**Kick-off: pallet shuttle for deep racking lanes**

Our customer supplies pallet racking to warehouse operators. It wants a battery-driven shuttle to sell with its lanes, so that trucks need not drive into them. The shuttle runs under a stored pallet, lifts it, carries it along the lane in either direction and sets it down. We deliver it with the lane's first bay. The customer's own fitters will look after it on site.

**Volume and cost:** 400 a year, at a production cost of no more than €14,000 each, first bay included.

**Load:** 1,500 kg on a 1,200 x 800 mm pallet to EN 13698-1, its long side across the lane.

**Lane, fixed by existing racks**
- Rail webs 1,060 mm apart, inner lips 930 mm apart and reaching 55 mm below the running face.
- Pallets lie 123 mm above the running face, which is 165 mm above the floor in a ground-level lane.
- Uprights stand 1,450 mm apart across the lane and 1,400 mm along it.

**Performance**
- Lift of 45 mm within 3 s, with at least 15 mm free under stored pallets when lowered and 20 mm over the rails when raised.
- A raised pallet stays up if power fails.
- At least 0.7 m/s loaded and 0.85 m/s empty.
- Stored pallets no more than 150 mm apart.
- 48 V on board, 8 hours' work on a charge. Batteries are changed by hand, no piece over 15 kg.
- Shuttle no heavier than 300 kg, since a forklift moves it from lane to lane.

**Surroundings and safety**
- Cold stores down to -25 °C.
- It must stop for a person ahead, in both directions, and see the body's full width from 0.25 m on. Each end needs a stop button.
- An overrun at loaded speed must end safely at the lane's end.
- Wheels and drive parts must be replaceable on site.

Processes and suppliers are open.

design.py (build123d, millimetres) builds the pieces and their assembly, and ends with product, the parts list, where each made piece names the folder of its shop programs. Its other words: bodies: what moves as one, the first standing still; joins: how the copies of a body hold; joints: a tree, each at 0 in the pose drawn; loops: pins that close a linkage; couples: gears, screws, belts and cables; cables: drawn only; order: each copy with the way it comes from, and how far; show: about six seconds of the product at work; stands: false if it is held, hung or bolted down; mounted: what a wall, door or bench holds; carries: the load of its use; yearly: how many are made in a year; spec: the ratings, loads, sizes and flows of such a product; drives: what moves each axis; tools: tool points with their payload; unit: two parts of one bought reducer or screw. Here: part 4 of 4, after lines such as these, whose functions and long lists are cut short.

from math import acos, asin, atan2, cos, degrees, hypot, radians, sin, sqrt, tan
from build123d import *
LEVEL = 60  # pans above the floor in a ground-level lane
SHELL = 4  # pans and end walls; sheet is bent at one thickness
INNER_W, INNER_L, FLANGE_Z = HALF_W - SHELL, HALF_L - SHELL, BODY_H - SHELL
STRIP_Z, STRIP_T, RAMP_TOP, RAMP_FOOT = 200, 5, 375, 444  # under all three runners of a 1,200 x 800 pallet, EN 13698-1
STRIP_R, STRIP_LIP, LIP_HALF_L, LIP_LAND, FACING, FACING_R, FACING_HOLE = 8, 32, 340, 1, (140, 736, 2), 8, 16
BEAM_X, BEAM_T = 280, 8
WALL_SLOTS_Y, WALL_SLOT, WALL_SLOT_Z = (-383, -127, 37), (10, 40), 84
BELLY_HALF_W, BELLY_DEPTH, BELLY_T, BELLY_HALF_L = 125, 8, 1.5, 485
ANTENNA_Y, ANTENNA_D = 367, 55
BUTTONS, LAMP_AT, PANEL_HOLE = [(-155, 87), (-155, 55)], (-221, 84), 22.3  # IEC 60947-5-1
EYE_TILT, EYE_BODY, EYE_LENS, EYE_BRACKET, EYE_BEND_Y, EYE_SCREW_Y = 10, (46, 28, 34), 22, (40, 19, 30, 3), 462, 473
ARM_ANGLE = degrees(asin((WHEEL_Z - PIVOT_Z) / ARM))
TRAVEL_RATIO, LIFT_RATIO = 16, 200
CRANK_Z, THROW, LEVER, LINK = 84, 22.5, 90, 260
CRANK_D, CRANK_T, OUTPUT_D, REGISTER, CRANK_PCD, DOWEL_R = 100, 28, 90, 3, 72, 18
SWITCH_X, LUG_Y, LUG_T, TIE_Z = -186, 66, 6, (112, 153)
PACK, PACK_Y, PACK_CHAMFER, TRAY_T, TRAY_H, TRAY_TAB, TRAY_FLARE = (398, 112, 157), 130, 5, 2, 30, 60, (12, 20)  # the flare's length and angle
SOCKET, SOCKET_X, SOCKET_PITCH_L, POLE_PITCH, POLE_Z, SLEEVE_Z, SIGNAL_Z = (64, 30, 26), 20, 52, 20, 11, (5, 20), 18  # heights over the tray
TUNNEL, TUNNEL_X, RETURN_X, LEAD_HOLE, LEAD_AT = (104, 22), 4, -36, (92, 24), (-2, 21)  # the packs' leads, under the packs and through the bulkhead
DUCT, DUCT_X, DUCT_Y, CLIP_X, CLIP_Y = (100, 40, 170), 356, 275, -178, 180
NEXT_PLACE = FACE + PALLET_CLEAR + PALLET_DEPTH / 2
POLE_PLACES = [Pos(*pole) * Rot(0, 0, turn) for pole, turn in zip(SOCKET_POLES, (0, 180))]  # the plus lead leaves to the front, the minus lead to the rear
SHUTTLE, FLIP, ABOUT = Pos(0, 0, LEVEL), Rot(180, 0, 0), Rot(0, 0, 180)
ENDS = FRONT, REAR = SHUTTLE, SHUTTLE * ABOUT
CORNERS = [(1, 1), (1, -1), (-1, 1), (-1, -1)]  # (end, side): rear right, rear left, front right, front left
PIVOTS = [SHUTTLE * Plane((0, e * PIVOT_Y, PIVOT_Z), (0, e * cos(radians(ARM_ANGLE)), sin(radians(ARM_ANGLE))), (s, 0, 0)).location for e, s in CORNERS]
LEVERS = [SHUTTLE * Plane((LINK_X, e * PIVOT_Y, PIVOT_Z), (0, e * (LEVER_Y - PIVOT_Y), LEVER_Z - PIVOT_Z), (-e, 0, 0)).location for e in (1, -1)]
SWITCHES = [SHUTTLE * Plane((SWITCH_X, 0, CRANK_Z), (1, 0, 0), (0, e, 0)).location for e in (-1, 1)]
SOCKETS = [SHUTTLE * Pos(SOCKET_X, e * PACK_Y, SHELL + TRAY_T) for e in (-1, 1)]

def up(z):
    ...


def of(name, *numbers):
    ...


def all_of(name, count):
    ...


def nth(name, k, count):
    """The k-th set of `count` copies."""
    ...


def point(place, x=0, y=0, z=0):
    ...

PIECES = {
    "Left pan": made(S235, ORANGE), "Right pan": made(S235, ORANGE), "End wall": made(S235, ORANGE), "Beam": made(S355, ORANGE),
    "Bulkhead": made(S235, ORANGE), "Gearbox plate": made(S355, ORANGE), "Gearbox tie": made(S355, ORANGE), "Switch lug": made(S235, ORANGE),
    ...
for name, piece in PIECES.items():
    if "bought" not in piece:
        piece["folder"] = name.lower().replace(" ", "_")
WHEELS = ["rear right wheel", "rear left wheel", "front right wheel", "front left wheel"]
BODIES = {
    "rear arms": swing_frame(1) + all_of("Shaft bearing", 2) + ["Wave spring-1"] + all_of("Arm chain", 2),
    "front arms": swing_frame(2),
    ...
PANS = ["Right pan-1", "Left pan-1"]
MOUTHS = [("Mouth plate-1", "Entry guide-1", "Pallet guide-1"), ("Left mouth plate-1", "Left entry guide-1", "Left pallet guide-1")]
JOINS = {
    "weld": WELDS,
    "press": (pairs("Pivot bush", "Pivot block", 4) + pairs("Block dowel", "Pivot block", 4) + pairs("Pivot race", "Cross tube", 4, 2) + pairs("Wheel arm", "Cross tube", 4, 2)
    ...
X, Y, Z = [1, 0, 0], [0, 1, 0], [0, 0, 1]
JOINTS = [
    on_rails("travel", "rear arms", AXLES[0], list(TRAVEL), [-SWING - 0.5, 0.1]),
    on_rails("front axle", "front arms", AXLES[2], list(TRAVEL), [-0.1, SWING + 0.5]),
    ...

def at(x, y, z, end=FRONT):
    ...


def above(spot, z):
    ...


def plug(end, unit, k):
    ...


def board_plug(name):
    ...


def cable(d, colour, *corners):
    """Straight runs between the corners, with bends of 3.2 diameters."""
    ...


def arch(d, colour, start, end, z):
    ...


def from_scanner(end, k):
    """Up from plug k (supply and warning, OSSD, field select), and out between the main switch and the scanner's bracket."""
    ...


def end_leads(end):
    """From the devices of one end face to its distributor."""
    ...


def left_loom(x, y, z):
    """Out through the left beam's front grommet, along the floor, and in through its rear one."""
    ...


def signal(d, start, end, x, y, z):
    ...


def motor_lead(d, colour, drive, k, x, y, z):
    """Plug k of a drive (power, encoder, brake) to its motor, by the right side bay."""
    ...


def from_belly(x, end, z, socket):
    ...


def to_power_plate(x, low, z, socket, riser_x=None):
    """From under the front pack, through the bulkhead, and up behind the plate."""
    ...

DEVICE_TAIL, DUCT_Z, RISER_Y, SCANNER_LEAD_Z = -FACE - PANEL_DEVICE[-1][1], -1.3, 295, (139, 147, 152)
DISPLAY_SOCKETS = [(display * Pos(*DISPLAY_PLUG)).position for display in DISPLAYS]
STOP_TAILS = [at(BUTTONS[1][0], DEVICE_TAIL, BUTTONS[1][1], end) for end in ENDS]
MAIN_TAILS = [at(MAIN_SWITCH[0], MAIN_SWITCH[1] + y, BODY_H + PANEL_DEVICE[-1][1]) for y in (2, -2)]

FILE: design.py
RAIL_TAILS = [at(11 - INNER_W, y, WALL_SLOT_Z - 19) for y in WALL_SLOTS_Y[1:]]
SWITCH_TAILS = [(switch * up(CRANK_D / 2 + 57)).position for switch in SWITCHES]
START_TAILS = [at(BUTTONS[0][0] - 2.2, DEVICE_TAIL, BUTTONS[0][1], end) for end in ENDS]
(FRONT_PLUS, FRONT_MINUS), (REAR_PLUS, REAR_MINUS) = ([(socket * pole * Pos(0, -SOCKET[1] / 4, POLE_Z)).position for pole in POLE_PLACES] for socket in SOCKETS)
PACK_SIGNALS = [(socket * Pos(0, e * SOCKET[1] / 2, SIGNAL_Z)).position for socket in SOCKETS for e in (-1, 1)]
LEAD_Z = SHELL + TRAY_T + POLE_Z

# 48 V, 30 A when speeding up loaded and 60 A at the drives' limit: two 24 V packs in series, each with its own fuse; 10 mm2 under the packs and through the bulkhead,
#   60 A fuse, contactor, then both servo drives; their return is the negative bar. With a pack out the circuit is open, and no pack can feed the other.
#   The precharge unit lies across the contactor: it fills the drives' capacitors with 2.5 A at most, and only then passes the safety relay's order on to the coil.
# 48 V, 2 A: 5 A fuse, main switch and negative bar to the converter, through the belly. Switched off, the contactor drops too.
# 24 V, 4 A: converter to safety relay, control board and both drives' logic, which so keep the position through a stop; the board passes it to both distributors.
# 5 V, 1 A: on the board, for displays and radio.
# Each motor, its encoder and its brake: three leads from its own drive. CAN runs from the board through both drives to both packs' BMS.
# Distance sensors, 0 to 10 V: distributor and trunk to four of the board's analogue inputs.
# Pallet and rail sensors, the scanners' warnings, lift switches, lamps, start buttons: distributor and trunk to the board's inputs and outputs.
# Both stop buttons: two channels each of the safety relay, which drops the contactor and the drives' safe torque off; the brakes then close.
#   After a stop button only a start button's second contact resets the relay; the board can drop it, and cannot reset it.
# Both scanners: an OSSD lead to the relay and a field-select lead from it. The relay reads speed and direction from the travel drive's encoder output, and trips over 1.05 m/s.
#   Only the leading scanner counts, and neither while the shuttle stands or lifts. Its field is 0.8 m long at full speed, 0.25 m under 0.3 m/s, and 0.05 m under 0.1 m/s,
#   which keeps it inside the lane at both ends. Its warning field, twice as long, has the board slow down first; the first 0.18 m of a run is made under 0.3 m/s.
#   A scanner's trip takes the torque off and leaves the contactor in. It clears itself 2 s after the field is free; if it stays, the board's fetch output,
#   held on from the radio, lets the shuttle creep back at 0.1 m/s.
CABLES = [
    cable(7, "red", FRONT_PLUS, *to_power_plate(FRONT_PLUS.X, LEAD_Z, 100, plug(FRONT, "fuse block", 0))),
    cable(7, "blue", FRONT_MINUS, at(FRONT_MINUS.X, -60, LEAD_Z), at(REAR_PLUS.X, 60, LEAD_Z), REAR_PLUS),
    cable(7, "black", REAR_MINUS, at(REAR_MINUS.X, PACK_Y + 40, LEAD_Z), at(RETURN_X, PACK_Y + 40, LEAD_Z), *to_power_plate(RETURN_X, LEAD_Z, 100, plug(FRONT, "negative bar", 0))),
    cable(4, "grey", *PACK_SIGNALS[1:3]), cable(4, "grey", PACK_SIGNALS[0], *to_power_plate(SOCKET_X, PACK_SIGNALS[0].Z - LEVEL, 142, plug(FRONT, "travel drive", 4), 235)),
    arch(3, "red", plug(FRONT, "contactor", 0), plug(FRONT, "precharge", 0), 100), arch(3, "red", plug(FRONT, "precharge", 1), plug(FRONT, "contactor", 1), 100),
    arch(3, "grey", plug(FRONT, "precharge", 3), plug(FRONT, "contactor", 2), 106),
    arch(7, "red", plug(FRONT, "fuse block", 1), plug(FRONT, "contactor", 0), 110),
    arch(7, "red", plug(FRONT, "contactor", 1), plug(FRONT, "lift drive", 6), 118), arch(7, "red", plug(FRONT, "lift drive", 6), plug(FRONT, "travel drive", 6), 118),
    arch(7, "black", plug(FRONT, "negative bar", 1), plug(FRONT, "lift drive", 7), 143), arch(7, "black", plug(FRONT, "lift drive", 7), plug(FRONT, "travel drive", 7), 118),
    arch(3, "red", plug(FRONT, "fuse block", 2), MAIN_TAILS[0], 100),
    cable(3, "red", MAIN_TAILS[1], above(MAIN_TAILS[1], 92), at(-12, -446, 92), at(-12, -446, DUCT_Z), *from_belly(12, REAR, 142, plug(REAR, "converter", 0))),
    cable(3, "black", *from_belly(-6, FRONT, 76, plug(FRONT, "negative bar", 2))[::-1], *from_belly(6, REAR, 146, plug(REAR, "converter", 0))),
    arch(5, "grey", plug(REAR, "converter", 1), board_plug("supply"), 119), arch(4, "grey", plug(REAR, "converter", 2), plug(REAR, "safety relay", 4), 125),
    arch(4, "grey", plug(REAR, "safety relay", 5), board_plug("relay"), 152), arch(4, "grey", plug(REAR, "radio", 1), board_plug("radio"), 134),
    cable(3, "black", at(0, ANTENNA_Y - 14, 15.5 - BELLY_DEPTH), at(0, RISER_Y, 15.5 - BELLY_DEPTH), *from_belly(0, REAR, 70, plug(REAR, "radio", 0))[1:]),
    motor_lead(9, "orange", "travel drive", 0, None, -412, 123), motor_lead(6, "green", "travel drive", 1, None, -400, 114), motor_lead(4, "black", "travel drive", 2, None, -428, 130),
    motor_lead(9, "orange", "lift drive", 0, 368, -446, 133), motor_lead(6, "green", "lift drive", 1, 384, -458, 120), motor_lead(4, "black", "lift drive", 2, 398, -440, 137),
    *end_leads(FRONT), *end_leads(REAR),
    signal(7, plug(FRONT, "distributor", 6), board_plug("front sensors"), 312, 416, 108),
    arch(7, "grey", plug(REAR, "distributor", 6), board_plug("rear sensors"), 104),
    signal(5, plug(FRONT, "lift drive", 3), board_plug("CAN"), 325, 427, 124), arch(5, "grey", plug(FRONT, "lift drive", 4), plug(FRONT, "travel drive", 3), 112),
    signal(4, plug(FRONT, "precharge", 2), plug(REAR, "safety relay", 1), 336, 401, 120),
    signal(4, plug(FRONT, "lift drive", 8), plug(REAR, "converter", 3), 378, 406, 116), arch(4, "grey", plug(FRONT, "lift drive", 8), plug(FRONT, "travel drive", 8), 107),
    cable(4, "grey", *from_scanner(FRONT, 1), at(-195, -438, 112), *left_loom(388, 438, 126)[1:], above(plug(REAR, "safety relay", 6), 126), plug(REAR, "safety relay", 6)),
    cable(4, "grey", *from_scanner(FRONT, 2), *left_loom(319, 412, 125), above(plug(REAR, "safety relay", 12), 125), plug(REAR, "safety relay", 12)),
    *[cable(4, "grey", *from_scanner(REAR, k), at(30, -y, SCANNER_LEAD_Z[k], REAR), above(plug(REAR, "safety relay", port), 114), plug(REAR, "safety relay", port))
      for k, y, port in ((1, 404, 7), (2, 409, 10))],
    cable(4, "grey", plug(FRONT, "travel drive", 9), above(plug(FRONT, "travel drive", 9), 110), at(120, -400, 110), *left_loom(341, 402, 130),
          above(plug(REAR, "safety relay", 11), 130), plug(REAR, "safety relay", 11)),
    cable(4, "yellow", START_TAILS[0], START_TAILS[0] + Vector(0, 34, 0), above(START_TAILS[0] + Vector(0, 34, 0), 115), *left_loom(398, 417, 115)[1:],
          above(plug(REAR, "safety relay", 8), 115), plug(REAR, "safety relay", 8)),
    cable(4, "yellow", START_TAILS[1], START_TAILS[1] - Vector(0, 24, 0), above(START_TAILS[1] - Vector(0, 24, 0), 146), above(plug(REAR, "safety relay", 9), 146), plug(REAR, "safety relay", 9)),
    signal(4, plug(FRONT, "lift drive", 5), plug(REAR, "safety relay", 2), 346, 402, 135), arch(4, "grey", plug(FRONT, "lift drive", 5), plug(FRONT, "travel drive", 5), 108),
    cable(5, "yellow", STOP_TAILS[0], at(BUTTONS[1][0], -432, BUTTONS[1][1]), at(-255, -432, BUTTONS[1][1]), at(-255, -432, 121), *left_loom(357, 432, 121)[1:],
          above(plug(REAR, "safety relay", 0), 121), plug(REAR, "safety relay", 0)),
    cable(5, "yellow", STOP_TAILS[1], at(BUTTONS[1][0], -432, BUTTONS[1][1], REAR), at(-112, -432, BUTTONS[1][1], REAR), at(-112, -432, 147, REAR),
          above(plug(REAR, "safety relay", 3), 147), plug(REAR, "safety relay", 3)),
    cable(5, "grey", DISPLAY_SOCKETS[0], DISPLAY_SOCKETS[0] + Vector(0, 46, 0), *left_loom(368, 432, 130), above(board_plug("front display"), 130), board_plug("front display")),
    cable(5, "grey", DISPLAY_SOCKETS[1], DISPLAY_SOCKETS[1] - Vector(0, 46, 0), above(board_plug("rear display"), 94), board_plug("rear display")),
    *[cable(4, "black", tail, above(tail, 24), at(tail.X, e * 422, 24), at(-382, e * 422, 24), at(-382, e * 422, z), at(20 - BEAM_X, e * 422, z),
            above(plug(end, "distributor", 1), z), plug(end, "distributor", 1)) for tail, e, end, z in zip(RAIL_TAILS, (-1, 1), ENDS, (108, 137))],
    cable(4, "black", SWITCH_TAILS[0], at(SWITCH_X, -130, CRANK_Z), at(CLIP_X, -165, CRANK_Z), at(CLIP_X, -310, CRANK_Z), above(plug(FRONT, "distributor", 7), CRANK_Z), plug(FRONT, "distributor", 7)),
    cable(4, "black", SWITCH_TAILS[1], at(SWITCH_X, 130, CRANK_Z), at(CLIP_X, 165, CRANK_Z), at(CLIP_X, 304, CRANK_Z), at(150, 304, CRANK_Z),
          above(plug(REAR, "distributor", 7), CRANK_Z), plug(REAR, "distributor", 7)),
]



def put(copies, way=None, travel=40):
    return {"put": copies, **({"from": way, "travel": travel} if way else {})}


def lowered(copies, *moves):
    """Lowered into the open chassis, and then moved to its place."""
    return {"put": copies, "path": [*moves, [0, 0, 200]]}


def by(way, length):
    return [v * length for v in way]


def group(name, steps, way, travel):
    return [{"group": name, "steps": steps}, put([f"@{name}"], way, travel)]


def back(way):
    return [-v for v in way]


def radial(k):
    return [0, CORNERS[k - 1][0] * cos(radians(ARM_ANGLE)), sin(radians(ARM_ANGLE))]


def outboard(k):
    return [CORNERS[k - 1][1], 0, 0]


def end_cap(k, way):
    return [put(of("End washer", k), way, 10), put(of("End screw", k), way, 22)]


def corner_steps(k):
    out = outboard(k)
    block = [put(of("Pivot block", k)), put(of("Block dowel", k), back(Z), 12), put([f"Pivot bush-{k}", f"Pivot race-{k}"], out, 40)]
    drive = [put(of("Short key", k), radial(k), 10), put(of("Axle sprocket", k), back(out), 100)] if k <= 2 else [put(of("Axle spacer", k - 2), back(out), 100)]
    axle = [put(of("Wheel axle", k)), *drive, put(of("Main seal", k), back(out), 80)]
    arm = [put(of("Wheel arm", k)), put([f"Main bearing-{k}", f"Main bearing race-{k}"], out, 22), *group(f"axle {k}", axle, out, 80),
           put(of("Bearing spacer", k), back(out), 60), put(of("Shim pack", k), back(out), 22), put([f"Inboard bearing-{k}", f"Inboard bearing race-{k}"], back(out), 20),
           put(of("Inboard seal", k), back(out), 8), *end_cap(k + 4, back(out))]
    return [*group(f"block {k}", block, out, 105), put(of("Arm key", k), radial(k), 12), *group(f"arm {k}", arm, out, 70)]


def axle_set(k):
    end = 1 if k == 1 else -1
    steps = [put(of("Cross tube", k)), put(of("Lever key", k), radial(2 * k), 10), put(of("Lever", 2 * k - 1), back(X), 170), put(of("Lever", 2 * k), X, 590),
             *corner_steps(2 * k - 1), *corner_steps(2 * k)]
    if k == 1:
        steps += [put(["Drive shaft-1"], X, 820), put(["Wave spring-1"], back(X), 55),
                  *[put([f"Shaft bearing-{n}", f"Shaft bearing race-{n}"], outboard(n), 55) for n in (1, 2)],
                  put(of("Long key", 5, 6), radial(1), 8), put(["Double sprocket-1"], X, 40), put(["Sprocket-1"], back(X), 40), *end_cap(9, X), *end_cap(10, back(X)),
                  {"put": all_of("Arm chain", 2), "in_place": "threaded"}]
    aside = by(X, 60), by(Y, 60 * end)
    return [*group(f"axle set {k}", steps, Z, 170), put(nth("Block screw", k, 4), Z, 120),
            lowered(of("Lever pin", k), *aside), lowered(of("Pin keeper", k), by(Z, 8), *aside), lowered(nth("Keeper screw", k, 2), *aside)]


def motor_steps(name, k, way):
    return [put([f"{name} {part}-1" for part in ("stator", "rotor", "brake", "encoder")], way, 40), put(nth("Motor screw", k, 4), way, 22)]


def face_steps(k):
    out = [0, 2 * k - 3, 0]
    inside = back(out)
    panel = [put(of("Centre panel", k)), put([f"Pane-{k}", f"Recess cup-{k}"], inside, 10),
             put([f"Start button-{k}", f"Stop button-{k}"], out, 45), put(nth("Button nut", k, 2), inside, 40)]
    buffers = [step for n in (2 * k - 1, 2 * k) for step in group(f"buffer {n}", [put(of("Buffer core", n)), put(of("Buffer", n), out, 15)], out, 10)]
    clear = by(inside, 60)
    return [put(nth("Display standoff", k, 4), out, 12), lowered(of("Display board", k), clear), lowered(nth("Display screw", k, 4), clear),
            lowered(nth("Pallet sensor", k, 2), by(Z, -4), clear), put(nth("Sensor screw", k, 4), Z, 12),
            *group(f"panel {k}", panel, out, 50), put(nth("Panel screw", k, 5), out, 10), put([f"Left wing-{k}", f"Right wing-{k}"], out, 10),
            put(of("Lamp", k), out, 45), lowered(of("Lamp nut", k), clear), *buffers, lowered(nth("Buffer screw", k, 4), clear)]


def eye_steps(n):
    inside = Y if n <= 2 else back(Y)
    tilt = by(inside, sin(radians(EYE_TILT)))[:2] + [cos(radians(EYE_TILT))]
    eye = [put([f"Distance sensor-{n}", f"Distance lens-{n}"]), put(of("Sensor bracket", n), tilt, 10), put(nth("Bracket screw", n, 2), tilt, 12)]
    return [{"group": f"eye {n}", "steps": eye}, lowered([f"@eye {n}"], by(inside, 60)), put(nth("Sensor screw", n + 4, 2), Z, 12)]


def scanner_steps(k):
    inside = Y if k == 1 else back(Y)
    scanner = [put(of("Rangefinder", k)), put(of("Scanner bracket", k), inside, 10), put(nth("Scanner screw", k, 2), inside, 12)]
    return [{"group": f"scanner {k}", "steps": scanner}, lowered([f"@scanner {k}"], by(inside, 45)), put(nth("Hanger screw", k, 2), Z, 12)]


def switch_steps(k, out):
    switch = [put(of("Lift switch", k)), put(of("Switch nut", 2 * k), out, 40)]
    return [{"group": f"switch {k}", "steps": switch}, lowered([f"@switch {k}"], by(out, 25)), lowered(of("Switch nut", 2 * k - 1), by(out, -20))]


def plate_steps(k, name, units, screws, board=()):
    steps = [put([f"{name}-1"]), *board[:1], put([f"Distributor-{k}", *units], Z, 20), put(of("Unit screw", *screws), Z, 12), *board[1:]]
    return [put(nth("Rubber mount", k, 4), Z, 10), *group(name.lower(), steps, Z, 170), put(nth("Plate screw", k, 4), Z, 12)]


WELDMENT = [
    put(PANS), *[step for k in (1, 2) for step in group(f"beam {k}", [put(of("Beam", k)), put(of("Pivot seat", k, k + 2), outboard(k), 10)], Z, 20)],
    put(["End wall-1"], back(Y), 50), put(["End wall-2"], Y, 50), put(["Motor seat-1"], Z, 20),
    *group("gearbox plate", [put(["Gearbox plate-1"]), put(all_of("Switch lug", 2), back(X), 10)], Z, 20),
    put(all_of("Gearbox tie", 2), Z, 100), put(all_of("Bulkhead", 2), Z, 170), put(all_of("Battery tray", 2), Z, 170), put(all_of("Rib", 4), Z, 20),
    put(of("Roller lug", 1, 3), X, 10), put(of("Roller lug", 2, 4), back(X), 10)]
BELLY = [put(["Belly-1"]), put(all_of("Belly standoff", 8), back(Z), 10), put(["Number plate-1"], Z, 10), put(["Antenna-1"], back(Z), 25), put(["Antenna nut-1"], Z, 25)]
LIFT_DRIVE = [put(["Lift gearbox-1", "Lift output-1", "Lift input-1"]), *motor_steps("Lift", 2, X), put(["Dowel-1"], back(X), 12),
              *group("crank", [put(["Crank-1"]), put(all_of("Crank pin", 2), back(X), 30)], back(X), 15), put(all_of("Crank screw", 6), back(X), 32)]
TRAVEL_DRIVE = [put(["Travel gearbox-1", "Travel output-1", "Travel input-1"]), *motor_steps("Travel", 1, back(Y)), put(["Motor bracket-1"], X, 35),
                put(all_of("Gearbox screw", 4), X, 22), put(["Motor key-1"], radial(1), 10), put(["Motor sprocket-1"], X, 46), *end_cap(11, X)]
LID = [put(["Battery lid-1"]), put(all_of("Handle", 2), Z, 10), put(all_of("Handle screw", 4), back(Z), 12), put(all_of("Battery pad", 4), back(Z), 10)]
BOARD = [put(all_of("Board standoff", 6), back(Z), 14), put(["Control board-1"], Z, 10), put(all_of("Board screw", 6), Z, 8)]

RACK = [put(all_of("Upright", 4)), put(["Cross beam-1"], Z, 450),
        *[step for k, mouth in enumerate(MOUTHS, 1) for step in group(f"rail {k}", [
            put(of("Rail", k)), put(of("End stop", k, k + 2), back(outboard(k)), 70), put(of("Rail bracket", k), outboard(k), 170), put([mouth[0]], back(Y), 45),
            put([mouth[1]], back(Y), 20), put([mouth[2]], Z, 20)], Z, 430)],
        put(all_of("Rack bolt", 8), back(Y), 22), put(all_of("Rack nut", 8), Y, 70), put(of("Lane buffer", 1, 2), Y, 12), put(of("Lane buffer", 3, 4), back(Y), 12)]

BUILD = [
    *WELDMENT,
    put(of("Grommet", 1, 2) + ["Low grommet-1"], X, 15), put(of("Grommet", 3, 4), back(X), 15), put(["Bulkhead grommet-1"], back(Y), 15),
    *[put([f"Battery socket-{k}", *nth("Battery contact", k, 2)], Z, 170) for k in (1, 2)], put(all_of("Socket screw", 4), back(Z), 10),
    *group("belly", BELLY, back(Z), 25), put(all_of("Belly screw", 8), Z, 12), put(["Main switch-1"], Z, 45), lowered(["Main switch nut-1"], by(Z, -42), by(Y, 60)),
    *face_steps(1), *face_steps(2), lowered(["Cable duct-1"], by(X, 19)), lowered(of("Cable duct", 2, 3, 4), by(X, -19)),
    lowered(["Cable clip-1"], by(X, -10), by(Y, 40)), lowered(["Cable clip-2"], by(X, -10), by(Y, -40)),
    put(["Wall screw-1"], X, 10), put(["Wall screw-2"], back(X), 10), put(all_of("Rail sensor", 2), X, 10), put(nth("Sensor screw", 5, 4), back(X), 12),
    *switch_steps(1, back(Y)), *switch_steps(2, Y),
    {"group": "lift drive", "steps": LIFT_DRIVE}, lowered(["@lift drive"], by(X, 78)), lowered(all_of("Flange screw", 4), by(X, 180)),
    *[step for k, name in ((1, "Rear link"), (2, "Front link")) for step in (
        {"group": name.lower(), "steps": [put([f"{name}-1"]), put(nth("Link bush", k, 2), X, 22)]}, lowered([f"@{name.lower()}"], by(X, -30), by(Y, -140 if k == 1 else 140)))],
    put(all_of("Crank washer", 2), back(X), 10), put(all_of("Crank circlip", 2), back(X), 8), *axle_set(1), *axle_set(2),
    {"group": "travel drive", "steps": TRAVEL_DRIVE}, lowered(["@travel drive"], by(Y, -22)),
    put(all_of("Foot washer", 2), Z, 10), put(all_of("Foot screw", 2), Z, 22), {"put": ["Motor chain-1"], "in_place": "threaded"},
    *[step for k in range(1, 5) for step in (
        put(of("Guard disc", k), outboard(k), 75), put(of("Wheel spacer", k), outboard(k), 75), put(of("Long key", k), radial(k), 10),
        *group(f"wheel {k}", [put(of("Wheel hub", k)), {"put": of("Tyre", k), "in_place": "poured"}], outboard(k), 45), *end_cap(k, outboard(k)),
        put([f"Guide roller-{k}", f"Roller race-{k}"], outboard(k), 60), put(of("Roller screw", k), Z, 37))],
    *plate_steps(1, "Power plate", [*all_of("Servo drive", 2), "Contactor-1", "Precharge unit-1", "Fuse block-1", "Negative bar-1"], range(1, 15)),
    *plate_steps(2, "Control plate", ["Radio-1", "Safety relay-1", "Converter-1"], range(15, 23), BOARD),
    *[step for n in range(1, 5) for step in eye_steps(n)], *scanner_steps(1), *scanner_steps(2),
    put(["Deck-1"], Z, 40), put(all_of("Deck screw", 8), Z, 10),
    *[step for k in (1, 2) for step in group(f"strip {k}", [put(of("Load strip", k)), put(nth("Slot filler", k, 2), back(Z), 10)], Z, 40)],
    put(all_of("Strip screw", 8), Z, 18), put(all_of("Facing", 2), Z, 10),
    put(all_of("Battery", 2), Z, 170), *group("lid", LID, Z, 40), put(all_of("Lid screw", 4), Z, 14),
]


def copies_in(steps):
    return [copy for step in steps for copy in (copies_in(step["steps"]) if "group" in step else step["put"]) if copy[0] != "@"]


MOVING = {copy for copies in BODIES.values() for copy in copies}
PAYLOAD = 1500


def move(travel, lift, seconds):
    return {"move": {"travel.slide": travel, "lift": lift}, "seconds": seconds}


product = {
    "name": "Two-way pallet shuttle for 1,500 kg",
    "yearly": 400,
    "pieces": PIECES,
    "bodies": {"lane": copies_in(RACK), "chassis": [copy for copy in copies_in(BUILD) if copy not in MOVING], **BODIES},
    "joins": [[a, b, kind] for kind, joined in JOINS.items() for a, b in joined],
    "joints": JOINTS,
    "loops": [{"between": ["chassis", "front arms"], "at": point(PIVOTS[2]), "axis": X},
              {"between": ["rear link", "rear arms"], "at": point(LEVERS[0], LEVER), "axis": X},
              {"between": ["front link", "front arms"], "at": point(LEVERS[1], LEVER), "axis": X}],
    "couples": [
        {"follows": WHEELS[0], "drive": "travel.slide", "friction": True, "between": ["Tyre-1", "Rail-1"]},
        {"follows": "drive shaft", "drive": WHEELS[0], "between": ["Double sprocket-1", "Axle sprocket-1"], "belt": "Arm chain-1"},
        {"follows": WHEELS[1], "drive": "drive shaft", "between": ["Axle sprocket-2", "Sprocket-1"], "belt": "Arm chain-2"},
        {"follows": "travel output", "drive": "drive shaft", "between": ["Motor sprocket-1", "Double sprocket-1"], "belt": "Motor chain-1"},
        {"follows": "travel rotor", "drive": "travel output", "ratio": TRAVEL_RATIO, "between": ["Travel input-1", "Travel output-1"], "unit": True},
        {"follows": "lift rotor", "drive": "lift", "ratio": LIFT_RATIO, "between": ["Lift input-1", "Lift output-1"], "unit": True},
        *[{"follows": WHEELS[k + 1], "drive": "front axle.slide", "friction": True, "between": [f"Tyre-{k + 2}", f"Rail-{k}"]} for k in (1, 2)]],
    "drives": [
        # 3.2 N m x 16 x 0.88 on wheels of radius 50; 3,000 rpm is 980 mm/s; empty it runs 2% faster, and lifted the board holds it to 800
        {"joint": "travel.slide", "by": ["Travel stator-1", "Travel rotor-1"], "rated": 900, "peak": 2200, "speed": 1000, "brake": True},
        {"joint": "lift", "by": ["Lift stator-1", "Lift rotor-1"], "rated": 560, "peak": 900, "speed": 90, "brake": True}],
    # The pallet lies on both facings, and its weight acts midway between them
    "tools": [{"on": "Load strip-1", "at": point(SHUTTLE, z=STRIP_Z + STRIP_T + FACING[2]), "payload_kg": PAYLOAD}],
    "carries": [{"on": all_of("Facing", 2), "newtons": round(PAYLOAD * 9.81)}],
    "cables": CABLES,
    "order": [*RACK, *group("shuttle", BUILD, Z, 400)],
    "show": [move(NEXT_PLACE, 0, 1.8), move(NEXT_PLACE, 180, 1.4), move(0, 180, 2), move(0, 0, 1.4)],
    "stands": False,
    "mounted": all_of("Upright", 4),
    # The mass is an estimate: 260 kg, and 65 kg of lane
    "spec": {"grams": 325000, "volts": 48, "run_hours": 8},
}
